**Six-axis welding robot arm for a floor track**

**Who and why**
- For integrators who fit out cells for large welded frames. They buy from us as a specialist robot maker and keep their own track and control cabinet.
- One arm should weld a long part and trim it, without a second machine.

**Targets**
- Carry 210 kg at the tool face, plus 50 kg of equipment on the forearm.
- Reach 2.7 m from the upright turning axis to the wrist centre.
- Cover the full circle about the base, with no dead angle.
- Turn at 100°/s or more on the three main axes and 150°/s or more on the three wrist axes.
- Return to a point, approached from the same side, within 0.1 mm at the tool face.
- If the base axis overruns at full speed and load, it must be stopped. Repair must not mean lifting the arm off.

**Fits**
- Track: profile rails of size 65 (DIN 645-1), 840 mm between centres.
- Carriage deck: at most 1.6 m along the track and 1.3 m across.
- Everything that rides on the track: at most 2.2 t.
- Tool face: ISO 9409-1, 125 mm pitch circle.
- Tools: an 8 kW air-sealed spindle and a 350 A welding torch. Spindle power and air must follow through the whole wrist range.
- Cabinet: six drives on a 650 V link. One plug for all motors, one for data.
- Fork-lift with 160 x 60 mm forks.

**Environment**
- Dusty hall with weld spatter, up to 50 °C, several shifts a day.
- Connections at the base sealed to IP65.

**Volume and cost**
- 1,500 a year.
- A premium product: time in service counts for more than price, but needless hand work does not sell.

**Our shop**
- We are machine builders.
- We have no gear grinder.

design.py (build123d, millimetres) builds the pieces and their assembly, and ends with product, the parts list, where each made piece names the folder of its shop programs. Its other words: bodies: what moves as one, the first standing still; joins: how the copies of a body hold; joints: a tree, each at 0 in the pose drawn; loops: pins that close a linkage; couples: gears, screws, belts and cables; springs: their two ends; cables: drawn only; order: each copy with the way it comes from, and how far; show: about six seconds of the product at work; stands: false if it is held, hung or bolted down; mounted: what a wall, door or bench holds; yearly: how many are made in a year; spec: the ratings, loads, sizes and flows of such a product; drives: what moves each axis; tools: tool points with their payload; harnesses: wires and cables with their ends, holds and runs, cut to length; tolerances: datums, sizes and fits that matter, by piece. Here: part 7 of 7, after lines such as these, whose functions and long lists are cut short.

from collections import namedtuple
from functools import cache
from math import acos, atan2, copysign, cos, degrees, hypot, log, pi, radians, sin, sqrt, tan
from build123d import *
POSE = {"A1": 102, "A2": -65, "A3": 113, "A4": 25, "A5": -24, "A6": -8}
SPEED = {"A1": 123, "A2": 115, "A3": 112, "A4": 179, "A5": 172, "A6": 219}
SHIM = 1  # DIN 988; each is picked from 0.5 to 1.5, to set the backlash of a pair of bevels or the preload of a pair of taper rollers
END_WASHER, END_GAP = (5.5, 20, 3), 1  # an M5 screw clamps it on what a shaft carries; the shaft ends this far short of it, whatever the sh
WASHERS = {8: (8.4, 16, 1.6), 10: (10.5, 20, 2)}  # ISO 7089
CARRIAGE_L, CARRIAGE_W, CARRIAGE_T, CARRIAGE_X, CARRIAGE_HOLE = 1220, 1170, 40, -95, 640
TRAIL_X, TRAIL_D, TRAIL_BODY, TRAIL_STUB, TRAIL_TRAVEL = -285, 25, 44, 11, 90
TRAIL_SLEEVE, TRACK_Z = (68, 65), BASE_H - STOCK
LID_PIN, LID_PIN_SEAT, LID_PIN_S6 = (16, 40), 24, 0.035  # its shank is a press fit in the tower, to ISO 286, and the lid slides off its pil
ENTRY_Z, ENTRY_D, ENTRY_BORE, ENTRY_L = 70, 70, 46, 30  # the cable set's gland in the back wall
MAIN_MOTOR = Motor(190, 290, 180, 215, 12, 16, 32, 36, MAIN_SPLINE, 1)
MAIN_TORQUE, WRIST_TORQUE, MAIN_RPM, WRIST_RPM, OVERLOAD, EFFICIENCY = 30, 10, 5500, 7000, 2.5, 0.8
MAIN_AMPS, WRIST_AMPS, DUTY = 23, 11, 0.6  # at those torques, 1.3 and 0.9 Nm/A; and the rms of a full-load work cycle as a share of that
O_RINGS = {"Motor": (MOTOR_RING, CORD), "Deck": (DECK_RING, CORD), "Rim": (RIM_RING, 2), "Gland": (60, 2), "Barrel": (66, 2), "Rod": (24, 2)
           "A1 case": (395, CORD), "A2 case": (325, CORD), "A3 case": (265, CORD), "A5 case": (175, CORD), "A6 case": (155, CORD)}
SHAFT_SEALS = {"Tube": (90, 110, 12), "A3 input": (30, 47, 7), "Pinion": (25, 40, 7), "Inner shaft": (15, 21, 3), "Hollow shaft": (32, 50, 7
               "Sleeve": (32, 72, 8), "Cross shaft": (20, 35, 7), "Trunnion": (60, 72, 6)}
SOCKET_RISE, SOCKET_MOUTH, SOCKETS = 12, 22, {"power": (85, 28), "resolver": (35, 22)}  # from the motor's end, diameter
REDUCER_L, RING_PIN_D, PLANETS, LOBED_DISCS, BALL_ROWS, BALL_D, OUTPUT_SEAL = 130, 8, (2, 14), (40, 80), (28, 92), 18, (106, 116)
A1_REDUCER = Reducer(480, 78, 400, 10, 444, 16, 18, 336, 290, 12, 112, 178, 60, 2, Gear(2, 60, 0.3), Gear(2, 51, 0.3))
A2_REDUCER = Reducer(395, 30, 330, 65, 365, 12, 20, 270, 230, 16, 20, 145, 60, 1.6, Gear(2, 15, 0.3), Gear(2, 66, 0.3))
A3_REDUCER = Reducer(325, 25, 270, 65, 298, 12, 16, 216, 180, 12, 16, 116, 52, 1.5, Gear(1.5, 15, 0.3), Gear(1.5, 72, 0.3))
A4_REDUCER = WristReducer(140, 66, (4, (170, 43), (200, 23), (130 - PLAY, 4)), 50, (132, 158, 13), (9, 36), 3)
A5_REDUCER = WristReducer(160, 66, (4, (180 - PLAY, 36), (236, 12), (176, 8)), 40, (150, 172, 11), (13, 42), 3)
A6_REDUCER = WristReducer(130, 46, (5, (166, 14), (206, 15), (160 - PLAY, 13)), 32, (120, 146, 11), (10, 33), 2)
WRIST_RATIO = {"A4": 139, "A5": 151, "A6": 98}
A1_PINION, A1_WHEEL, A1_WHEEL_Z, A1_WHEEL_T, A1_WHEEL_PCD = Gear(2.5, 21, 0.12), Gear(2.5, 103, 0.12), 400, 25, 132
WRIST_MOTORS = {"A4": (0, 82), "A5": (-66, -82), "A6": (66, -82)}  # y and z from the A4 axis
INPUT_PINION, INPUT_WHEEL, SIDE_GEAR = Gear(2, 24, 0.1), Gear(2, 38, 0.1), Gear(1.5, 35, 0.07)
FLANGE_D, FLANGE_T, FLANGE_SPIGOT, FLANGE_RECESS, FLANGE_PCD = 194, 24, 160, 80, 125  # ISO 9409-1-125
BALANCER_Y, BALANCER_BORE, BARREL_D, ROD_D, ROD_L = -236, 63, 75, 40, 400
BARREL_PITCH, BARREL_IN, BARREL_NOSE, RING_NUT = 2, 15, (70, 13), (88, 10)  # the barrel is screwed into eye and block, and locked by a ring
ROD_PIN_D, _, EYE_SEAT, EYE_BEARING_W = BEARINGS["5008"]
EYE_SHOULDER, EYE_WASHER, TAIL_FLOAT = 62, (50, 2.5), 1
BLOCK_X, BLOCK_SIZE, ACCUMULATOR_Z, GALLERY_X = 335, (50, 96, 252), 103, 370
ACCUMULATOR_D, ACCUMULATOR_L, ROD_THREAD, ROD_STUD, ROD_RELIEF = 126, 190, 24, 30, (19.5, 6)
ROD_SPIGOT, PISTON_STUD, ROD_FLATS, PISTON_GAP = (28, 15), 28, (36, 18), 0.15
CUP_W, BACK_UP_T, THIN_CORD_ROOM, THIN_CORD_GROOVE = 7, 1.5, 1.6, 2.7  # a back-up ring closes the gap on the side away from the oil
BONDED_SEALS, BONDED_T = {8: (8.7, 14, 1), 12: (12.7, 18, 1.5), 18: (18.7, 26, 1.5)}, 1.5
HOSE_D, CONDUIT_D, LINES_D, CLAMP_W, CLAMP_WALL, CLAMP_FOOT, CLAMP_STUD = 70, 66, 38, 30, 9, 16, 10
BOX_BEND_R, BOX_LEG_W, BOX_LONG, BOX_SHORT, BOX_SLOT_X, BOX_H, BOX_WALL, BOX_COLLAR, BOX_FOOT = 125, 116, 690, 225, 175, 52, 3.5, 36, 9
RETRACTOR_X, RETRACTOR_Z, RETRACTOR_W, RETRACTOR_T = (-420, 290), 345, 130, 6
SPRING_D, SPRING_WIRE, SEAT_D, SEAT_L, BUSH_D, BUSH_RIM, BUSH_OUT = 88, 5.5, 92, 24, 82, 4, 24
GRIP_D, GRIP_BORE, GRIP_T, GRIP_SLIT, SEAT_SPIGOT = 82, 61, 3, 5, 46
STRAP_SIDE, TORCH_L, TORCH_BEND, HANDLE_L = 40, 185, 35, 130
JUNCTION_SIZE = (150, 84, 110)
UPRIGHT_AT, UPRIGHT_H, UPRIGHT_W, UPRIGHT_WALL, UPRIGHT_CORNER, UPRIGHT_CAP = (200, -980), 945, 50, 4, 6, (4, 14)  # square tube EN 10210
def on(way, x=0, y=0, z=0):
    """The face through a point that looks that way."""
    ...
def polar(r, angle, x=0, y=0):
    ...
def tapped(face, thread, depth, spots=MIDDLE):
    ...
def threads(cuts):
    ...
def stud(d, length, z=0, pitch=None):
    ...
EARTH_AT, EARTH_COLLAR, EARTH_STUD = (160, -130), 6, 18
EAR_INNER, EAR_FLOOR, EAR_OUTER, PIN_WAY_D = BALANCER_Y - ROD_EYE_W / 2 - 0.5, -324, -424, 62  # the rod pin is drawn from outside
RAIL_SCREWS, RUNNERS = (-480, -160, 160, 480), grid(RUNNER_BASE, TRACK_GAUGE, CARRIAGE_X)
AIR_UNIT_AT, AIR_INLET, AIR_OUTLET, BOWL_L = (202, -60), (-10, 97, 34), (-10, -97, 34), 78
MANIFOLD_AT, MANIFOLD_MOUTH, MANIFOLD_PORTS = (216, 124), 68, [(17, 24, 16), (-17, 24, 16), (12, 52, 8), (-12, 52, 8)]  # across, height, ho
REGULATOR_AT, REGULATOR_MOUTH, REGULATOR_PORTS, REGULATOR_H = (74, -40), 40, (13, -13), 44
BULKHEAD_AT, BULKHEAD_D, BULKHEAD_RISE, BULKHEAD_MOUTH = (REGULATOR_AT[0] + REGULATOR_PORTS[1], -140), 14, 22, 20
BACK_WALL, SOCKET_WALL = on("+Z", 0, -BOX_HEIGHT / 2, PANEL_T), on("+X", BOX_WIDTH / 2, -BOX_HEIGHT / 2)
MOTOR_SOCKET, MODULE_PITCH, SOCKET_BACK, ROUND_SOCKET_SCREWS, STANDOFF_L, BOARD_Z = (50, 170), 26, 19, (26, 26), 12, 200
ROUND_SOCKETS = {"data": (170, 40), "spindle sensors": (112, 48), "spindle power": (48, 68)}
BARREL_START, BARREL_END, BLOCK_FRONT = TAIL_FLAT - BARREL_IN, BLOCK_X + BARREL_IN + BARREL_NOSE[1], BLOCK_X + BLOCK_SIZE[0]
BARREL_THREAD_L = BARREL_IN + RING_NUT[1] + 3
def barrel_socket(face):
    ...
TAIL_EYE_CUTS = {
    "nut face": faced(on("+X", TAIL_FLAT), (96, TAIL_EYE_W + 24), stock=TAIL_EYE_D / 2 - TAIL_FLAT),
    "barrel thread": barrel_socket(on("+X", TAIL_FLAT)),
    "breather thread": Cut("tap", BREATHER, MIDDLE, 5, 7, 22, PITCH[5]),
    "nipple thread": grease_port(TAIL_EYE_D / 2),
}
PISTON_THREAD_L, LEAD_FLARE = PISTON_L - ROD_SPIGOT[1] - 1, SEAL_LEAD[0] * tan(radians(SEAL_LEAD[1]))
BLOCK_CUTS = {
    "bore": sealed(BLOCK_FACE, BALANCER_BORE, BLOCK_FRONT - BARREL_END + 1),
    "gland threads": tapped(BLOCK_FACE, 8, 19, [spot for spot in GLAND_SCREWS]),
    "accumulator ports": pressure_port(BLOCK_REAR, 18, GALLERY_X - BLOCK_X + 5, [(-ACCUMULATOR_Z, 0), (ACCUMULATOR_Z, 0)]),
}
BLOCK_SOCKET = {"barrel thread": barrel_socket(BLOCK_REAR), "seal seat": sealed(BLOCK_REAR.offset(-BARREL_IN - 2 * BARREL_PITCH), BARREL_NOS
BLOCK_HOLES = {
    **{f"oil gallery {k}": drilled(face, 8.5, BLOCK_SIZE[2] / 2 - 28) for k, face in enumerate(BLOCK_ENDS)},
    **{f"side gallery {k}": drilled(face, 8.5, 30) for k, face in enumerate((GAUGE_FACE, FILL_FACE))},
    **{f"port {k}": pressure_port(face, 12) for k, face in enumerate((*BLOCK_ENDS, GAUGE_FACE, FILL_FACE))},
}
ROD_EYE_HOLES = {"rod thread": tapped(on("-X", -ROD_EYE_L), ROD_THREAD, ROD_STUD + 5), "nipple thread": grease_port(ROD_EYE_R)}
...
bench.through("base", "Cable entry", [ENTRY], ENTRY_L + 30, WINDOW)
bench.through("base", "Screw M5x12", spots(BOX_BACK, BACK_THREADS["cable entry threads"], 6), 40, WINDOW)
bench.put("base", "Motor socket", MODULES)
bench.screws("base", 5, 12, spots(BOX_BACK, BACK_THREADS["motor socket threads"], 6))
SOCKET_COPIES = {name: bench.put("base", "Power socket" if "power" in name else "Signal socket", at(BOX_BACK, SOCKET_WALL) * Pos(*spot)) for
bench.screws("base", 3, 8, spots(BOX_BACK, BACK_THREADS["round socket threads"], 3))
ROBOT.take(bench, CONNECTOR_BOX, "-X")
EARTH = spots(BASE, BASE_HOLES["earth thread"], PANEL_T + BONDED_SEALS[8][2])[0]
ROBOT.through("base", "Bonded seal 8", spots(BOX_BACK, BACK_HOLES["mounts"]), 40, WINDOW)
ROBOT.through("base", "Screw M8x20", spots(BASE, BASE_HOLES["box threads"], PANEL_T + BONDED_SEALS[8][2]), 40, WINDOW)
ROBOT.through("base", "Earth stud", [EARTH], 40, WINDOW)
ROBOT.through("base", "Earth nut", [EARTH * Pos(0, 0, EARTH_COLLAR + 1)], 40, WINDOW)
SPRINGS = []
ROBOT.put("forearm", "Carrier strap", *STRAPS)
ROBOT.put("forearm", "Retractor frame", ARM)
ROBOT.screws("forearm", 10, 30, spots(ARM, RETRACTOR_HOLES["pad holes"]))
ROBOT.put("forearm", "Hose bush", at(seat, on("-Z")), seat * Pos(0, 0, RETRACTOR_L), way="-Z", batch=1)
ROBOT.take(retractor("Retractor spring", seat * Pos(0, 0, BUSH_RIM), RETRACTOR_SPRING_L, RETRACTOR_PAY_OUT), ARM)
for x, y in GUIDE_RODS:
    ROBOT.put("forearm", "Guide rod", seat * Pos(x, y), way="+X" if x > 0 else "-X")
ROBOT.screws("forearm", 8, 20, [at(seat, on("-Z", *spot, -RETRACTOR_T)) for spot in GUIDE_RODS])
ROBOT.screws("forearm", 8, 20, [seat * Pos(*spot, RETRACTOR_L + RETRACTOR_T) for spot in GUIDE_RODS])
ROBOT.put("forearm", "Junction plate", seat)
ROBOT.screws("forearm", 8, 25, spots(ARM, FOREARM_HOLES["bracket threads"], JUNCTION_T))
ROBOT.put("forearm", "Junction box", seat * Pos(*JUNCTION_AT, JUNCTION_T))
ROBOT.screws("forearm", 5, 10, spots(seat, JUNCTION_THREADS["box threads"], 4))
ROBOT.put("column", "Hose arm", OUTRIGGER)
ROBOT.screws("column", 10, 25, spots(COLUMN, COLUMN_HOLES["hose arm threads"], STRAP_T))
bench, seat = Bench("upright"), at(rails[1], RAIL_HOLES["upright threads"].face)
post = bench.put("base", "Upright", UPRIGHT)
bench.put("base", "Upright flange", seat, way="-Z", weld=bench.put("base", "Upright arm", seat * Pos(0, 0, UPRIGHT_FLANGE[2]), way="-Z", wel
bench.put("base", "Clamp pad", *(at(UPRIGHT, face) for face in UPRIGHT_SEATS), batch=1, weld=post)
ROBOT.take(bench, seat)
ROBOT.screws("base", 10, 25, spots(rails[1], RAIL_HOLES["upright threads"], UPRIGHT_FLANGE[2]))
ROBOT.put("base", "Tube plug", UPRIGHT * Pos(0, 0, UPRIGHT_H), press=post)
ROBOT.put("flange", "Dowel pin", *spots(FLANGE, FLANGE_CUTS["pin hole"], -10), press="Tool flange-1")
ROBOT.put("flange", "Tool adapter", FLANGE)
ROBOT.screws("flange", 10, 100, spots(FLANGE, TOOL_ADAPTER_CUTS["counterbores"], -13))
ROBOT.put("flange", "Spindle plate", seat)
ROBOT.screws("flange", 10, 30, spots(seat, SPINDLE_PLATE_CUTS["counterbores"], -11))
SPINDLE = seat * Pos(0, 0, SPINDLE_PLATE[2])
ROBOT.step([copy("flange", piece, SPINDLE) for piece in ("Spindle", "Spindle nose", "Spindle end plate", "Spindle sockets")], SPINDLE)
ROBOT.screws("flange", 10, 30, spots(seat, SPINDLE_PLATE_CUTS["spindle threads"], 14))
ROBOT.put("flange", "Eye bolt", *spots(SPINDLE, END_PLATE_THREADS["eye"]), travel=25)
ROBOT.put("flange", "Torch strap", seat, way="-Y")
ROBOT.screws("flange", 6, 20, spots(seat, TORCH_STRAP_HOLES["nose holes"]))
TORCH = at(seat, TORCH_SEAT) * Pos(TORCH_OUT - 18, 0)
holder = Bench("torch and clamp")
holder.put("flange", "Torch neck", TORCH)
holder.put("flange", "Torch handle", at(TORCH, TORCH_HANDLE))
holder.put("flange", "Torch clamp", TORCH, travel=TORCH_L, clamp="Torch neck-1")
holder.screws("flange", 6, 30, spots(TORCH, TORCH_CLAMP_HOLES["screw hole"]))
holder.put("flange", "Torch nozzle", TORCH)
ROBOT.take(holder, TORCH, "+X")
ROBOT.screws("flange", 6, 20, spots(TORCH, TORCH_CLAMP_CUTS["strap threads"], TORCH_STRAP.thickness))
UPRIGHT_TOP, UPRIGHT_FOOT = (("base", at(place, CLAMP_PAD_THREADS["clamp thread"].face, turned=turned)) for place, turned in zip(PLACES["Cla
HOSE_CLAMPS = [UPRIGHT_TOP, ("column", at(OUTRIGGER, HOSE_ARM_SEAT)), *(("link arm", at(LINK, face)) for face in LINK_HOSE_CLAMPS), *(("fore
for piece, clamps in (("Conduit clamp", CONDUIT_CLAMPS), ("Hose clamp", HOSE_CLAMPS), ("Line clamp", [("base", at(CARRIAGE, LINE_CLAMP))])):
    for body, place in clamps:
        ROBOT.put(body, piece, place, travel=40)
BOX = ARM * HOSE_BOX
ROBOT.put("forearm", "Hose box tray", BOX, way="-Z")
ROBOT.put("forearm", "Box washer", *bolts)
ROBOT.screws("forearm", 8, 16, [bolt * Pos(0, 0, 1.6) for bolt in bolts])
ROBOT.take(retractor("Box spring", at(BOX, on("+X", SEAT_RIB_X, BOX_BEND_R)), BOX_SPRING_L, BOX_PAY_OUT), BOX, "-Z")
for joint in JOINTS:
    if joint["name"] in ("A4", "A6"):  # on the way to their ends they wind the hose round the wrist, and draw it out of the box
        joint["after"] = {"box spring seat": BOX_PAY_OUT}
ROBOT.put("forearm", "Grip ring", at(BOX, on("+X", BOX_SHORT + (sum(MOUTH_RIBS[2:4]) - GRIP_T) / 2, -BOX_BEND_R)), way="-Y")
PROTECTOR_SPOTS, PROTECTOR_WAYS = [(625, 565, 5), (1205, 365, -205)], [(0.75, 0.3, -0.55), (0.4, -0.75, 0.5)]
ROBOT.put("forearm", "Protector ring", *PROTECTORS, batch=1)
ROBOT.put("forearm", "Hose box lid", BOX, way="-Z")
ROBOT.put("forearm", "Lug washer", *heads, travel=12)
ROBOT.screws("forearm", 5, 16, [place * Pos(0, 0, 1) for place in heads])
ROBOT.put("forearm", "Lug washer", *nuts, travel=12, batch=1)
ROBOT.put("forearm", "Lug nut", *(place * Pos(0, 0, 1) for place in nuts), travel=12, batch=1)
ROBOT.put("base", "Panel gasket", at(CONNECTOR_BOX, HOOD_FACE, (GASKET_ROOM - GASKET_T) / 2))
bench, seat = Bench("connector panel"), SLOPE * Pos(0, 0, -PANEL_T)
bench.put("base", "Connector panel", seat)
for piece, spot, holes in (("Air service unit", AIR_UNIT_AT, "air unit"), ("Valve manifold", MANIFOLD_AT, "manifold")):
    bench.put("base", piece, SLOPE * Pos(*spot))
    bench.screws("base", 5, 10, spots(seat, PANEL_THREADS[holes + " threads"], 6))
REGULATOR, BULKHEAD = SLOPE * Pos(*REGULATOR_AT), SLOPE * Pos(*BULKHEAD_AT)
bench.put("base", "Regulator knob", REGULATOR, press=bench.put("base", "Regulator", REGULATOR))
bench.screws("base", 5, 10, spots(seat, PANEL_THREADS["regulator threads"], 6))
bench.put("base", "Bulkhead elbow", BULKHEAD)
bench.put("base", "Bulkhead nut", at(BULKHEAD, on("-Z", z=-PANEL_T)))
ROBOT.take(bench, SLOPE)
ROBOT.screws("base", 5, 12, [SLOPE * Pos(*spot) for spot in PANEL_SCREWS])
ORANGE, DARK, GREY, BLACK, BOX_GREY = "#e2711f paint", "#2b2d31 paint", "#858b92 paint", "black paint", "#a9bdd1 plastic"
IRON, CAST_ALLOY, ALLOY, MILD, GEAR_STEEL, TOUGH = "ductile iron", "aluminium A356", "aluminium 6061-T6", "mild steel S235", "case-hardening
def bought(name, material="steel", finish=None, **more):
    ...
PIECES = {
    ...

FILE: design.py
    **{f"Bearing 30302 {part}": bought(f"{part} of taper roller bearing 30302, 22.4 kN") for part in ("cone", "cup")},
    "End washer": bought("hardened shaft end washer {} x {} x {}".format(*END_WASHER)),
    **{f"Hardened washer {d}": bought("hardened washer {} x {} x {}, 300 HV".format(*size)) for d, size in WASHERS.items()},
    "Hollow shaft bearing": bought("drawn cup needle bearing HK3220, 32 x 39 x 20"),
    "Wave washer": bought("wave spring washer for bearing 6201, 31.6 x 26.4 x 0.4, 50 N", "spring steel", "blackened steel", grams=0.744, flexible=True),
    **{f"Shim {bore}": bought(f"shim ring {bore} x {d} x {SHIM}, steel, DIN 988") for bore, d in ((12, 18), (15, 21), (30, 42), (50, 62))},
    **{f"{size} cardan {part}": bought(f"cardan shaft, {cardan_length(axis):.0f} between sealed needle-bearing joints, sprung splined hubs, 60 Nm, balanced to 8000 rpm")
       for size, axis in (("Upper", "A4"), ("Lower", "A5")) for part in ("tube", "cross", "hub")},
    "Eye washer": bought("support washer {} x {} x {}, hardened, DIN 988".format(ROD_PIN_D, *EYE_WASHER)),
    "Grease nipple": bought("grease nipple DIN 71412 A M6", "zinc steel", threads=stud(6, 5.5)),
    "Rod bush": bought("wrapped composite bush 40 x 44 x 20"),
    **{f"{name} seal": bought("rotary shaft seal {} x {} x {}, type A, fkm".format(*size), "rubber FKM", "black rubber") for name, size in SHAFT_SEALS.items()},
    "Rod seal": bought("hydraulic rod seal 40 x 50 x 7, polyurethane u-cup, 400 bar", "TPU", "blue plastic", flexible=True),
    "Rod wiper": bought("steel-cased rod wiper 40 x 50 x 7, polyurethane", "TPU", "black rubber"),
    "Guide ring": bought("split piston guide ring 63 x 60 x 6, PTFE tape", "PTFE", "brown plastic", flexible=True),
    **{f"Bonded seal {d}": bought("bonded seal M{}, {} x {} x {}, nitrile, 400 bar".format(d, *size), "zinc steel") for d, size in BONDED_SEALS.items()},
    "Piston seal": bought("hydraulic piston seal 63 x 53 x 7, polyurethane u-cup, 93 Shore A, 400 bar", "TPU", "blue plastic", flexible=True),
    "Piston back-up ring": bought(f"scarf-cut back-up ring 53 x 63 x {BACK_UP_T}, acetal", "acetal (POM)", "white plastic", flexible=True),
    "Rod back-up ring": bought(f"scarf-cut back-up ring 24.8 x 28 x {BACK_UP_T}, PTFE", "PTFE", "white plastic", flexible=True),
    **{f"{name} O-ring": {"bought": f"ORING {bore}x{cord}"} for name, (bore, cord) in O_RINGS.items()},
    **{f"Key {length}": bought(f"parallel key DIN6885 A 5 x 5 x {length}, steel C45", "steel C45", "bright steel", grams=grams) for length, grams in ((12, 2.14), (16, 2.93))},
    "Pin cap": bought(f"rubber-covered steel sealing cap {PIN_WAY_D} x 7", "rubber NBR", ORANGE),
    "Stop sleeve": bought("polyurethane buffer tube {} x {} x {}, 90 Shore A".format(TRAIL_BODY, *TRAIL_SLEEVE), "TPU", "black rubber"),
    "A5 buffer": bought("self-adhesive polyurethane buffer 20 x 8", "TPU", "black rubber"),
    "Foot pin": {"bought": "ISO2338 20x80"},
    "Lid pin": bought("hardened locating dowel pin {} x {}, steel, ground: shank s6, slip-fit pilot".format(*LID_PIN)),
    "Housing pin": {"bought": "ISO2338 8x20"},
    "Dowel pin": {"bought": "ISO2338 10x20"},
    "Diamond pin": bought("diamond locating pin 10 x 20, hardened, shank ground to s6"),
    "Housing diamond pin": bought("diamond locating pin 8 x 20, hardened, shank ground to s6"),
    "Standoff": {"bought": f"STANDOFF M3x{STANDOFF_L}"},
    "Anchor bolt": {"bought": "ISO4017 M24x100"},
    "Anchor washer": {"bought": "ISO7089 M24"},
    "Pinion washer": bought("hardened shaft end washer 10.5 x 32 x 6"),
    "Box washer": {"bought": "ISO7089 M8"},
    "Lug washer": {"bought": "ISO7089 M5"},
    "Lug nut": {"bought": "ISO7040 M5"},
    "Earth nut": {"bought": "ISO7040 M8"},
    "Earth stud": bought("earthing stud M8 with hexagon collar", "brass", threads=stud(8, EARTH_STUD) + stud(8, 12, EARTH_COLLAR + 12)),
    "Accumulator": bought("diaphragm accumulator 0.95 l, 350 bar, nitrogen, M18 x 1.5", finish=BLACK, grams=4600, threads=stud(18, 14, pitch=1.5)),
    "Pressure gauge": bought("back-entry pressure gauge 50, 0 to 400 bar, M12 x 1.5", grams=130, threads=stud(12, 12, pitch=1.5)),
    "Filling valve": bought("hydraulic filling valve with cap, 400 bar, M12 x 1.5", threads=stud(12, 12, pitch=1.5)),
    "Screw plug": bought("blanking plug M12 x 1.5, 400 bar, hexagon socket 6", threads=stud(12, 12, pitch=1.5)),
    "Burst disc": bought("burst disc plug M12 x 1.5, 350 bar, hexagon socket 6", threads=stud(12, 12, pitch=1.5)),
    "Breather": bought("sintered bronze breather M5", "brass", threads=stud(5, 5)),
    "Oil plug": bought("taper screw plug DIN906 M10x1, steel, hexagon socket 5", MILD, "blackened steel", grams=3.9, threads=[stud(10, 8)[0] | {"pitch": 1, "taper": "1:16"}]),
    "Gauge cartridge": bought("zeroing gauge cartridge M8 with cap, sprung feeler pin 4 x 30, stroke 8", threads=stud(8, 8)),
    "Stop buffer": bought("rubber stop buffer 40 x 30 M8, stud 20 mm", "rubber", "black rubber", grams=70, threads=stud(8, 20)),
    **{name: bought(f"split clamp for corrugated hose {d}, M10 stud", "PA6", "black plastic", threads=stud(10, CLAMP_STUD)) for name, d in (("Conduit clamp", CONDUIT_D), ("Hose clamp", HOSE_D), ("Line clamp", LINES_D))},
    "Cable entry": bought("split flange gland, IP65, with gasket and inserts for 14 cables", "PA6", "black plastic", grams=180),
    "Motor socket": bought("heavy-duty bulkhead socket, IP65, with gasket, six 6-pole modules, 690 V 40 A", "aluminium", "grey paint", grams=600),
    "Signal socket": bought("M23 flange socket, IP67, with gasket, 12-pole", "brass", "steel", grams=70),
    "Power socket": bought("M23 flange socket, IP67, with gasket, 6-pole, 630 V 28 A", "brass", "steel", grams=80),
    "Air service unit": bought("air service unit G1/2, filter, regulator and fine filter, with inlet tee and outlet elbow, 10 bar", "aluminium", grams=1700),
    "Valve manifold": bought("manifold with four hand shut-off valves, G3/8, 10 bar", "aluminium", grams=900),
    **{piece: bought("precision pressure regulator G1/4, 0.2 to 4 bar, with gauge, on its sub-base", material, finish, grams=grams)
       for piece, material, finish, grams in (("Regulator", "aluminium", None, 340), ("Regulator knob", "PA6", "blue plastic", 30))},
    "Bulkhead elbow": bought("push-in bulkhead elbow for hose 6, M14 x 1", "brass", "steel", threads=stud(BULKHEAD_D, BULKHEAD_MOUTH, pitch=1)),
    "Bulkhead nut": bought("bulkhead lock nut M14 x 1, 19 across flats", "brass", "steel", threads=[stud(BULKHEAD_D, 5, 5, 1)[0] | {"male": False}]),
    "Runner block": bought("flanged roller runner block for profile rail, size 65, with end seals"),
    "Tube plug": bought(f"ribbed plug for square tube {UPRIGHT_W} x {UPRIGHT_WALL}", "HDPE", "grey plastic", grams=14),
    "Protector ring": bought(f"split protector ring for corrugated hose {CONDUIT_D}, rubber", "rubber", "black rubber"),
    "Junction box": bought("junction box 150 x 84 x 110, IP65, with terminals, glands, two sockets and an air feed-through", "aluminium", "#d5d8d6 paint", grams=1100),
    **{piece: bought("electric spindle 400 V 8 kW, 24000 rpm, HSK-F63, with foot, fan, sealing air and tool release", finish=finish, grams=grams, threads=threads(cuts))
       for piece, finish, grams, cuts in (("Spindle", "#33394a paint", 22000, SPINDLE_THREADS), ("Spindle nose", "steel", 2800, NOSE_THREADS), ("Spindle end plate", "aluminium", 1000, END_PLATE_THREADS),
                                          ("Spindle sockets", "steel", 300, {}))},
    "Eye bolt": bought("lifting eye bolt DIN 580 M12", "zinc steel", threads=stud(12, 20)),

    **{f"Torch {part}": bought("MIG welding torch 350 A, insulated neck, bent 35 degrees", material, finish, grams=grams)
       for part, material, finish, grams in (("neck", "copper", "steel", 240), ("handle", "PA6", "black plastic", 380), ("nozzle", "brass", "brass", 130))},
}
PIECES["Piston rod"]["threads"] = stud(ROD_THREAD, PISTON_STUD - ROD_RELIEF[1], -ROD_SPIGOT[1] - ROD_RELIEF[1]) + stud(ROD_THREAD, ROD_STUD - ROD_RELIEF[1], ROD_L + ROD_STUD)
PIECES["Piston"]["threads"] = threads({"bore": tapped(on("-Z"), ROD_THREAD, PISTON_THREAD_L)})
PIECES["Rod eye"]["threads"] = threads(ROD_EYE_HOLES)
PIECES["Barrel"]["threads"] = [stud(BARREL_D, BARREL_THREAD_L, z, BARREL_PITCH)[0] for z in (BARREL_START + BARREL_THREAD_L, BLOCK_X + BARREL_IN)]
PIECES["Ring nut"]["threads"] = threads({"bore": barrel_socket(on("-Z"))._replace(depth=RING_NUT[1])})
PIECES["Tail eye"]["threads"] = threads(TAIL_EYE_CUTS)
PIECES["Cross block"]["threads"] = threads(BLOCK_CUTS | BLOCK_SOCKET | BLOCK_HOLES)

for size, name, masses in (("Main", f"AC servomotor for a 650 V link, stall torque {MAIN_TORQUE} Nm at {MAIN_AMPS} A, 79 V/krpm, to {MAIN_RPM} rpm, with 24 V brake and resolver", (5200, 10800, 3400, 500, 400, 6300)),
                           ("Wrist", f"AC servomotor for a 650 V link, stall torque {WRIST_TORQUE} Nm at {WRIST_AMPS} A, 55 V/krpm, to {WRIST_RPM} rpm, with 24 V brake and resolver", (4600, 3000, 1000, 400, 250, 2300))):
    for part, finish, grams in zip(MOTOR_PARTS, (BLACK, "copper", "blackened steel", "brass", "steel", "steel"), masses):
        PIECES[f"{size} motor {part}"] = bought(name, finish=finish, grams=grams)
PIECES["Main motor rotor"]["threads"] = threads(SHAFT_END)
for axis, unit in (("A1", A1_REDUCER), ("A2", A2_REDUCER), ("A3", A3_REDUCER)):
    name = f"two-stage cycloidal reducer {unit.flange_d} x {REDUCER_L}, {reduction(unit):.0f}:1, with main bearings"
    PIECES |= {f"{axis} reducer {part}": bought(name) for part in REDUCER_PARTS}
    PIECES[f"{axis} reducer case"]["finish"] = ORANGE
    PIECES[f"{axis} reducer seal"] = bought(name, "rubber FKM", "black rubber")
    PIECES[f"{axis} reducer carrier"]["threads"] = threads(output_threads(unit))
PIECES["A1 reducer input gear"]["threads"] = threads(wheel_threads())
for axis, unit in (("A4", A4_REDUCER), ("A5", A5_REDUCER), ("A6", A6_REDUCER)):
    PIECES |= {f"{axis} reducer {part}": bought(f"sealed cycloidal reducer {unit.carrier} x {unit.length}, {WRIST_RATIO[axis]}:1, with taper roller main bearings for {unit.tilt} kNm") for part in WRIST_REDUCER_PARTS}
    PIECES[f"{axis} reducer case"]["finish"] = ORANGE
    PIECES[f"{axis} reducer carrier"]["threads"] = threads(CARRIER_CUTS[unit])
for axis, unit in (("A4", A4_REDUCER), ("A6", A6_REDUCER)):
    PIECES[f"{axis} reducer case"]["threads"] = threads(CASE_CUTS[unit])
PIECES["A6 reducer eccentric shaft"]["threads"] = threads(A6_SHAFT_THREAD)

RATIO = {"A1": reduction(A1_REDUCER) * A1_WHEEL.teeth / A1_PINION.teeth, "A2": reduction(A2_REDUCER), "A3": reduction(A3_REDUCER),
         **{axis: ratio * INPUT_WHEEL.teeth / INPUT_PINION.teeth for axis, ratio in WRIST_RATIO.items()}}
RATED = {axis: round((WRIST_TORQUE if axis in WRIST_MOTORS else MAIN_TORQUE) * ratio * EFFICIENCY) for axis, ratio in RATIO.items()}


# ================================================================ wiring
def eye_of(place, d):
    return {"at": point(place, z=CLAMP_FOOT + d / 2), "along": heading(place, "+X")}


def held(piece, number, d):
    return {"by": f"{piece}-{number}", **eye_of(PLACES[piece][number - 1], d)}


def wire_end(on_copy, by, place):
    return {"on": on_copy, "by": by, "at": point(place), "out": heading(place)}


def led(frame, *points):
    return [point(frame, *p) for p in points]


# Supply, from the cabinet, which holds the fuses, through the sockets on the connector box:
#   motors, from six drives on a 650 V link (460 V at most), on one power cable each. A1 to A3: 23 A at stall torque, 58 A peak, 413 V back EMF at A1's
#   5230 rpm; A4 to A6: 11 A, 28 A peak, 377 V at A5's 6850 rpm. Each cable bears its stall current; the cores list what all six carry together in a work cycle;
#   brakes: 24 V, 1.2 A each, from the drives' brake outputs, on two cores of the same cable; they close without power;
#   resolver board: 24 V, 0.5 A, with the RS-422 link, on the data cable; resolvers and temperature sensors: from its plugs J1 to J6.
#   The stop buttons, on pendant and cabinet, cut the drives and the brake supply there.
#   Spindle: 400 V, 16 A, from its inverter there, and its sensors, 24 V, by way of the junction box; torch: 350 A, from the welding set.
#   Each motor and the spindle is earthed by a core of its cable, base and box by a lead to their stud. Screens end on the plugs' shells, and on the last pin of J1 to J7.
# Through A1 the cables lie loose in a braid and fill 0.4 of the liners. The clamp "tube top" is closed with A1 at 0 and the cables untwisted, so they turn 185 degrees each way:
# on the 0.68 m along the axis that is 272 degrees a metre.
MODULE_LEADS, BOARD_LEADS = (250, 245, 245, 250, 255, 270), (270, 260, 255, 255, 260, 270)
MOTOR_WAYS = {  # where it leaves the trunk, the lengths of power and resolver cable, and their way
    "A1": ("column side", (845, 875), led(COLUMN, (-440, 250, 560), (-380, 280, 490), (-290, 235, 520), (-275, 130, 575), (-320, 30, 620), (-335, -60, 660))),
    "A2": ("column side", (985, 1010), led(COLUMN, (-440, 250, 560), (-380, 280, 490), (-280, 220, 510), (-150, 135, 560), (0, 125, 545), (160, 150, 515))),
    "A3": ("motors", (510, 535), led(ARM, (-330, 190, 200), (-310, 300, 140))),
    "A4": ("motors", (410, 420), led(ARM, (-335, 190, 235), (-360, 250, 180))),
    "A5": ("motors", (570, 585), led(ARM, (-345, 70, 230), (-360, -60, 225), (-360, -138, 130))),
    "A6": ("motors", (500, 510), led(ARM, (-345, 220, 170), (-365, 290, 40))),
}
RESOLVER_CORES = (("EXC_P", "white"), ("EXC_N", "brown"), ("SIN{}_P", "green"), ("SIN{}_N", "yellow"), ("COS{}_P", "grey"), ("COS{}_N", "pink"), ("TEMP{}", "blue"), ("GND", "red"), ("SCREEN", "screen"))
DATA_CORES = (("+24V", "red"), ("GND", "blue"), ("TX_P", "white"), ("TX_N", "brown"), ("RX_P", "green"), ("RX_N", "yellow"), ("SCREEN", "screen"))
CONDUIT, TORSION, LABELLED = "conduit 50", "torsion robot cable for 360 deg/m", {"keyed": "labelled, and cut to length"}
POWER_PINS = ("1", "2", "6", "3", "4", "5")  # of U, V, W, PE and the brake, in the M23 insert 5 + PE: its third place is the leading earth contact, bonded to the shell
CABLE_SET = {
    "name": "Arm cable set", "after": "Line clamp-1",
    "ends": {name: wire_end(SOCKET_COPIES[name], "lead", at(at(BOX_BACK, SOCKET_WALL), on("-Z", *spot, -SOCKET_BACK))) | {"fitted_in_place": True} for name, spot in ROUND_SOCKETS.items()}  # each "lead" is a crimped contact or terminal
    | {"J7": {"board": "Resolver board-1", "ref": "J7"}, "spindle air": wire_end("Bulkhead elbow-1", "fitting", at(BULKHEAD, on("-Z", z=-BULKHEAD_MOUTH)))},
    "holds": {name: held("Conduit clamp", k, CONDUIT_D) for k, name in enumerate(("tube top", "column side", "tail", "neck", "shoulder", "elbow", "forearm", "front strap", "rear strap"), 1)}
    | {"base": {"by": "Cable entry-1", "at": point(ENTRY, z=3 - ENTRY_L / 2), "along": heading(ENTRY)}, "motors": {"at": point(ARM, -245, STRAP_CLAMPS[0], 225), "along": heading(ARM, "+X")}},
    "runs": [
        {"via": ["base", 1280, *led(BASE, (-240, 50, 70), (-130, 150, 0), (-10, 110, -40), (0, 0, 70), (0, 0, 210)), *led(COLUMN, (0, 0, 480)), "tube top"], "cover": "braid"},
        {"via": ["tube top", 600, *led(COLUMN, (-20, 140, 840), (-180, 210, 760)), "column side"], "cover": CONDUIT},
        {"via": ["column side", 350, *led(COLUMN, (-435, 150, 530)), "tail"], "cover": CONDUIT},
        {"via": ["tail", 720, *led(COLUMN, (-410, -220, 440), (-240, -340, 420)), "neck"], "cover": CONDUIT},
        {"via": ["neck", 1030, *led(COLUMN, (140, -400, 425), (195, -535, 525), (220, -410, 655)), "shoulder"], "cover": CONDUIT},
        {"via": ["shoulder", 1015, *led(LINK, (0, -335, 530)), "elbow"], "cover": CONDUIT},
        {"via": ["elbow", 1435, *led(LINK, (10, -410, 1150)), *led(ARM, (130, -570, -70), (350, -540, -70), (460, -300, 60)), "forearm"], "cover": CONDUIT},
        {"via": ["forearm", 385, *led(ARM, (425, 125, 185)), "front strap", 378, "rear strap", 85, "motors"], "cover": CONDUIT},
        ["data", 205, *led(BOARD, (85, 45, 65)), "J7"],
    ],
    "cables": [{"kind": "6x0.25 screened twisted-pair cable", "from": "J7", "to": "data", "cores": [[net, str(pin), str(pin), colour, 0.5] for pin, (net, colour) in enumerate(DATA_CORES, 1)]}],
}
for k, axis in enumerate(POSE, 1):
    motor, place, housing, _ = MOTORS[axis]
    section, d, amps = (4, 13, DUTY * MAIN_AMPS) if motor is MAIN_MOTOR else (1.5, 10.5, DUTY * WRIST_AMPS)
    CABLE_SET["ends"] |= {
        f"J{k}": {"board": "Resolver board-1", "ref": f"J{k}"} | LABELLED,
        f"module {k}": wire_end("Motor socket-1", "lead", at(MODULES, on("-Z", 0, (3.5 - k) * MODULE_PITCH, -SOCKET_BACK))),
        f"{axis} power": wire_end(housing, "M23 6", at(place, socket_face(motor, "power"))) | LABELLED,
        f"{axis} resolver": wire_end(housing, "M17 9", at(place, socket_face(motor, "resolver"))) | LABELLED,
    }
    branch, lengths, way = MOTOR_WAYS[axis]
    CABLE_SET["runs"] += [[f"J{k}", BOARD_LEADS[k - 1], "base"], [f"module {k}", MODULE_LEADS[k - 1], "base"], *([branch, length, *way, f"{axis} {kind}"] for kind, length in zip(SOCKETS, lengths))]
    power = ((f"U{k}", "brown", amps), (f"V{k}", "black", amps), (f"W{k}", "grey", amps), ("PE", "green-yellow", 0), (f"BRAKE{k}+", "red 1 mm2", 1.2), (f"BRAKE{k}-", "white 1 mm2", 1.2))
    CABLE_SET["cables"] += [
        {"kind": f"4x{section} + 2x1 screened {TORSION}, 1000 V", "d": d, "from": f"module {k}", "to": f"{axis} power", "cores": [[net, pin, pin, colour, load] for pin, (net, colour, load) in zip(POWER_PINS, power)]},
        {"kind": f"8x0.25 screened twisted-pair {TORSION}", "from": f"J{k}", "to": f"{axis} resolver", "cores": [[net.format(k), str(pin), str(pin), colour, 0.05] for pin, (net, colour) in enumerate(RESOLVER_CORES, 1)]},
    ]

JUNCTION = PLACES["Junction box"][0]
SPINDLE_POWER = (("U", "brown", 16), ("V", "black", 16), ("W", "grey", 16), ("PE", "green-yellow", 0))
SPINDLE_SIGNALS = (("+24V", "red"), ("GND", "blue"), ("SPEED", "white"), ("TOOL_IN", "brown"), ("TOOL_OUT", "green"), ("FAN", "yellow"), ("PTC_P", "grey"), ("PTC_N", "pink"))
BLUE_CONDUIT, SEALING_AIR = f"dark blue {CONDUIT}", {"kind": "white PU hose 6x4", "d": 6}
# With A4 and A6 both at an end, the conduit needs 2080 from the box to the spindle: 1650 hang in the loop, and the bend in the box pays out 430 against the spring.
WRIST_LOOP = [PROTECTOR_SPOTS[0], (870, 650, -80), (1090, 560, -200), PROTECTOR_SPOTS[1], (1260, 250, -70), (1310, 150, 90)]
SPINDLE_PACK = {
    "name": "Spindle hose pack", "after": "Grip ring-3",
    "ends": {**{f"{kind} in": wire_end("Junction box-1", "lead", at(JUNCTION, on("-Y", x, -JUNCTION_SIZE[1] / 2 + 1.5, 50))) for kind, x in (("power", -20), ("sensors", 30))},
             "air in": wire_end("Junction box-1", "fitting", at(JUNCTION, JUNCTION_AIR["out"])),
             **{f"{kind} out": wire_end("Spindle sockets-1", plug, at(SPINDLE, face)) for (kind, (face, _)), plug in zip(SPINDLE_PORTS.items(), ("M23 6", "M17 8", "fitting"))}},
    "holds": {"junction": held("Conduit clamp", 10, CONDUIT_D), "spindle": held("Conduit clamp", 11, CONDUIT_D),
              **{name: {"by": f"Grip ring-{k + 1}", "at": point(PLACES["Grip ring"][k], z=GRIP_T / 2), "along": heading(BOX, way)} for name, k, way in (("spring", 1, "+X"), ("anchor", 2, "-X"))}},
    "runs": [
        {"via": ["junction", 810, *led(ARM, (390, 265, -280), (230, 350, -320), (80, 450, -275)), "anchor"], "cover": BLUE_CONDUIT},
        {"via": ["anchor", 719, *led(BOX, *(polar(BOX_BEND_R, a) for a in range(270, 119, -30))), "spring"], "cover": BLUE_CONDUIT},
        {"via": ["spring", 2350, *led(BOX, *((BOX_LONG + k * BOX_COLLAR, BOX_BEND_R) for k in (-2, 1, 3))), *led(ARM, *WRIST_LOOP), "spindle"], "cover": BLUE_CONDUIT},
        *([f"{kind} in", length, *led(JUNCTION, (x, -130, 50)), "junction"] for kind, length, x in (("power", 355, 80), ("sensors", 315, 80), ("air", 285, 100))),
        *(["spindle", length, f"{kind} out"] for kind, length in zip(SPINDLE_PORTS, (63, 76, 130))),
    ],
    "cables": [{"kind": f"4x4 screened {TORSION}, 600 V", "from": "power in", "to": "power out", "cores": [[net, pin, pin, colour, load] for pin, (net, colour, load) in zip(POWER_PINS, SPINDLE_POWER)]},
               {"kind": f"8x0.25 screened {TORSION}", "from": "sensors in", "to": "sensors out", "cores": [[net, str(pin), str(pin), colour, 0.2] for pin, (net, colour) in enumerate(SPINDLE_SIGNALS, 1)]},
               SEALING_AIR | {"from": "air in", "to": "air out"}],
}
for (kind, plug, lengths), cable in zip((("power", "M23 6", (225, 405)), ("sensors", "M17 8", (215, 420)), ("air", "fitting", (300, 480))), SPINDLE_PACK["cables"]):
    CABLE_SET["ends"][f"junction {kind}"] = wire_end("Junction box-1", plug, at(JUNCTION, JUNCTION_SOCKETS.get(kind, JUNCTION_AIR["in"])))
    CABLE_SET["runs"] += [[f"spindle {kind}", lengths[0], "base"], ["forearm", lengths[1], *led(ARM, (440, 110, 125), (320, 160, 100)), f"junction {kind}"]]
    CABLE_SET["cables"].append(cable | {"from": f"spindle {kind}", "to": f"junction {kind}"})

EARTH_LEAD = {
    "name": "Earth lead", "after": "Line clamp-1",
    "ends": {"socket": wire_end("Motor socket-1", "lead", at(MODULES, on("-Z", 18, -78, -SOCKET_BACK))),
             "stud": wire_end("Earth stud-1", "ring M8", at(EARTH, on("-X", z=EARTH_COLLAR))) | {"row": heading(EARTH)}},
    "runs": [["socket", 360, "stud"]],
    "wires": [["PE", "socket.1", "stud.1", "6 mm2 green-yellow"]],
}

# Air comes to the tee of the service unit. One branch feeds the manifold, whose four valves serve the work table. The other passes the filters and the regulator,
# and goes through the panel, the cable set, the junction box and the hose pack to the spindle.
AIR_UNIT, MANIFOLD = PLACES["Air service unit"][0], PLACES["Valve manifold"][0]
AIR_HOSES = {16: "blue PU hose 16x11", 10: "white PU hose 10x7", 8: "white PU hose 8x6"}
AIR_PORTS = [*(("Valve manifold-1", at(MANIFOLD, on("-X", -MANIFOLD_MOUTH, y, z)), d) for y, z, d in MANIFOLD_PORTS), ("Air service unit-1", at(AIR_UNIT, on("-X", *AIR_INLET)), 16)]
AIR_ENDS = [(-9, -8), (9, -8), (-14, 8), (14, 8), (0, 8)]
AIR_LINES = {
    "name": "Air lines",
    "ends": {**{f"port {k}": wire_end(unit, "fitting", place) for k, (unit, place, _) in enumerate(AIR_PORTS)},
             **{f"supply {k}": {"by": "open", "at": point(CARRIAGE, x - 735, -560, CARRIAGE_T + 20 + z), "out": heading(CARRIAGE, "+Y")} for k, (x, z) in enumerate(AIR_ENDS)}},
    "holds": {"clamp": held("Line clamp", 1, LINES_D), "sleeve end": {"at": point(CARRIAGE, -735, -480, CARRIAGE_T + 20), "along": heading(CARRIAGE, "-Y")},
              "first tie": {"at": point(SLOPE, 15, 130, 75), "along": heading(SLOPE, (-1, 0, 0.5))}},
    "runs": [*([f"port {k}", length, "first tie"] for k, length in enumerate((149, 153, 145, 145, 220))),
             {"via": ["first tie", 520, *led(BASE, (-760, 110, -8), (-780, 0, -8), (-715, -120, -5)), "clamp"], "cover": "blue ties"},
             {"via": ["clamp", 252, "sleeve end"], "cover": "sleeve"}, *(["sleeve end", 82, f"supply {k}"] for k in range(len(AIR_ENDS)))],
    "cables": [{"kind": AIR_HOSES[d], "d": d, "from": f"port {k}", "to": f"supply {k}"} for k, (*_, d) in enumerate(AIR_PORTS)],
}


def air_link(name, hose, length, start, end):
    """A hose between two fittings of the panel, each given by its copy and its place."""
    return {"name": name, "ends": {key: wire_end(unit, "fitting", place) for key, (unit, place) in (("inlet", start), ("outlet", end))},
            "runs": [["inlet", length, "outlet"]], "cables": [hose | {"from": "inlet", "to": "outlet"}]}


REGULATOR_IN, REGULATOR_OUT = (("Regulator-1", at(REGULATOR, on("-Y", x, -REGULATOR_MOUTH, BULKHEAD_RISE))) for x in REGULATOR_PORTS)

AIR_LINKS = [
    air_link("Air link", {"kind": AIR_HOSES[16], "d": 16}, 42, ("Air service unit-1", at(AIR_UNIT, on("+Y", 25, AIR_INLET[1] + 13, 34))), ("Valve manifold-1", at(MANIFOLD, on("-Y", 11, -32, 34)))),
    air_link("Filtered air link", {"kind": AIR_HOSES[10], "d": 10}, 150, ("Air service unit-1", at(AIR_UNIT, on("-X", *AIR_OUTLET))), REGULATOR_IN),
    air_link("Sealing air link", SEALING_AIR, 40, REGULATOR_OUT, ("Bulkhead elbow-1", at(BULKHEAD, on("+Y", 0, BULKHEAD_MOUTH, BULKHEAD_RISE)))),
]

# The lead goes on through the air to the welding set, which stands beside the cell; it ends here and moves with the tool
TORCH_LEAD = {
    "name": "Torch lead",
    "ends": {"torch": wire_end("Torch handle-1", "mould", at(TORCH, TORCH_HANDLE, HANDLE_L)), "welding set": {"by": "open", "body": "flange", "at": point(SPINDLE, -60, STRAP_SIDE, 600), "out": heading(SPINDLE, (-0.35, 0, -1))}},
    "runs": [["torch", 470, *led(SPINDLE, (-135, STRAP_SIDE, 235), (-150, STRAP_SIDE, 330)), "welding set"]],
    "cables": [{"kind": "black MIG torch lead", "d": 22, "from": "torch", "to": "welding set"}],
}


def passing(body, frame, *points):
    """Points of a hose on one body, each with its direction."""
    return [[body, point(frame, *p[:3]), heading(frame, p[3:])] for p in points]


def clamped(number, way):
    return passing(*HOSE_CLAMPS[number - 1], (0, 0, CLAMP_FOOT + HOSE_D / 2, way, 0, 0))


# The spindle's extraction hose comes up the upright from the track's cable chain. From there to the column's tail it is a self-retracting stretch hose, polyurethane on a
# spring wire, 4 to 1: its loop of 1150 draws out to 4600, and wound round the column at A1 = -185 it needs 3100. Both hoses are bought cut to length and only drawn
CREAM = "#d6d3a2 plastic"
STRETCH_HOSE = {"d": HOSE_D - 2, "finish": CREAM, "through": [
    *passing(*UPRIGHT_FOOT, (-70, 0, CLAMP_FOOT + HOSE_D / 2, 1, 0, 0)), *clamped(7, 1),
    *passing("base", Location(), (1040, 295, 520, 0, 0, 1), (1000, 330, 850, -0.2, 0, 1), (935, 265, 945, -0.55, -0.85, 0)), *clamped(1, -1),
    *passing("base", Location(), (939, 160, 653, 0.3, -0.2, -1), (980, 120, 490, 0, -0.3, -1), (835, 30, 373, -1, -0.5, 0), (628, -75, 570, -0.1, 0, 1)), *clamped(2, -1),
]}
# For welding, the free end of the arm's hose is led back along the forearm.
EXTRACTION_HOSE = {"d": HOSE_D - 2, "finish": CREAM, "through": [
    *clamped(2, -1), *passing("column", COLUMN, (-590, 40, 645, -0.2, -1, 0), (-570, -300, 600, 0.5, -1, -0.2), (-200, -560, 560, 1, -0.5, -0.1), (230, -650, 570, 1, 0, 0.2), (490, -560, 700, 0.6, 0.4, 0.8)), *clamped(3, 1),
    *passing("link arm", LINK, (150, -513, 520, 0, 0, 1)), *clamped(4, 1),
    *passing("forearm", ARM, (-250, -480, 120, -1, 0.2, 0.7), (-550, -190, 290, -0.2, 1, 0.4), *((x + way * BUSH_OUT, 0, RETRACTOR_Z, 1, 0, 0) for x, way in zip(RETRACTOR_X, (-1, 1))), (420, 120, 300, 0, 1, -0.4)), *clamped(5, 1),
    *passing("forearm", ARM, (20, STRAP_CLAMPS[1], 245, -1, 0, 0)), *clamped(6, 1), *passing("forearm", ARM, (-330, 215, 275, -1, -0.3, 0.4)),
]}

SEAM = [(8.6, 1.6, -2.6, 17.9, -2.4, -12.7), (16.7, 4.4, -7.4, 33.1, -5.5, -23.4), (20.3, -3.6, 5.8, 31.1, -10.4, -17.9), (25.3, -11.6, 17.7, 32.9, -15.1, -15.2)]
PARKED, APPROACH = (-60, -60, -15, -180, 48, 180), (-21.1, 9, -25, -49.2, 1.2, 36.4)
SHOW = [*({"move": dict(zip(POSE, angles)), "seconds": 0.6, "steady": True} for angles in SEAM),
        *({"move": dict(zip(POSE, angles)), "seconds": seconds} for angles, seconds in ((PARKED, 1.9), (APPROACH, 1.4), ([0] * len(POSE), 0.9)))]

ROBOT_KG, CARRIAGE_KG, OUTFIT_KG = 1070, 640, 80

product = {
    "name": "Six-axis welding robot, 210 kg, 2.7 m",
    "yearly": 1500,
    "pieces": PIECES,
    "bodies": BODIES,
    "joins": JOINS,
    "joints": sorted(JOINTS, key=lambda joint: joint["name"] not in POSE),
    "loops": [{"between": ["piston", "link arm"], "at": list(ROD_END), "axis": heading(COLUMN, "+Y")}],
    "couples": COUPLES,
    "springs": SPRINGS,
    # A2 holds the full load within its rated torque only with the counterbalancer.
    # The A6 motor turns with A4 as well as with A5
    "drives": [{"joint": axis, "by": list(MOTORS[axis][2:]), "rated": RATED[axis], "peak": OVERLOAD * RATED[axis], "speed": SPEED[axis], "brake": True} | {"A5": {"with": "A4"}, "A6": {"with": "A5"}}.get(axis, {}) for axis in POSE],
    "tools": [{"on": "Tool flange-1", "at": point(FLANGE), "payload_kg": 210}],
    "harnesses": [CABLE_SET, EARTH_LEAD, SPINDLE_PACK, AIR_LINES, *AIR_LINKS, TORCH_LEAD],
    "cables": [STRETCH_HOSE, EXTRACTION_HOSE],
    "order": ROBOT.steps,
    "show": SHOW,
    "spec": {"grams": 1000 * (ROBOT_KG + CARRIAGE_KG + OUTFIT_KG), "mates": [["Tool flange-1", f"PCD {FLANGE_PCD}"]]},
    "tolerances": {"together": [["Base", "Tower lid"]]},  # both pins of the lid take the stop's blow, so their holes are reamed with the lid screwed on
    "stands": False,
    "mounted": [f"Runner block-{k + 1}" for k in range(len(RUNNERS))],  # on the rails of the floor track
}
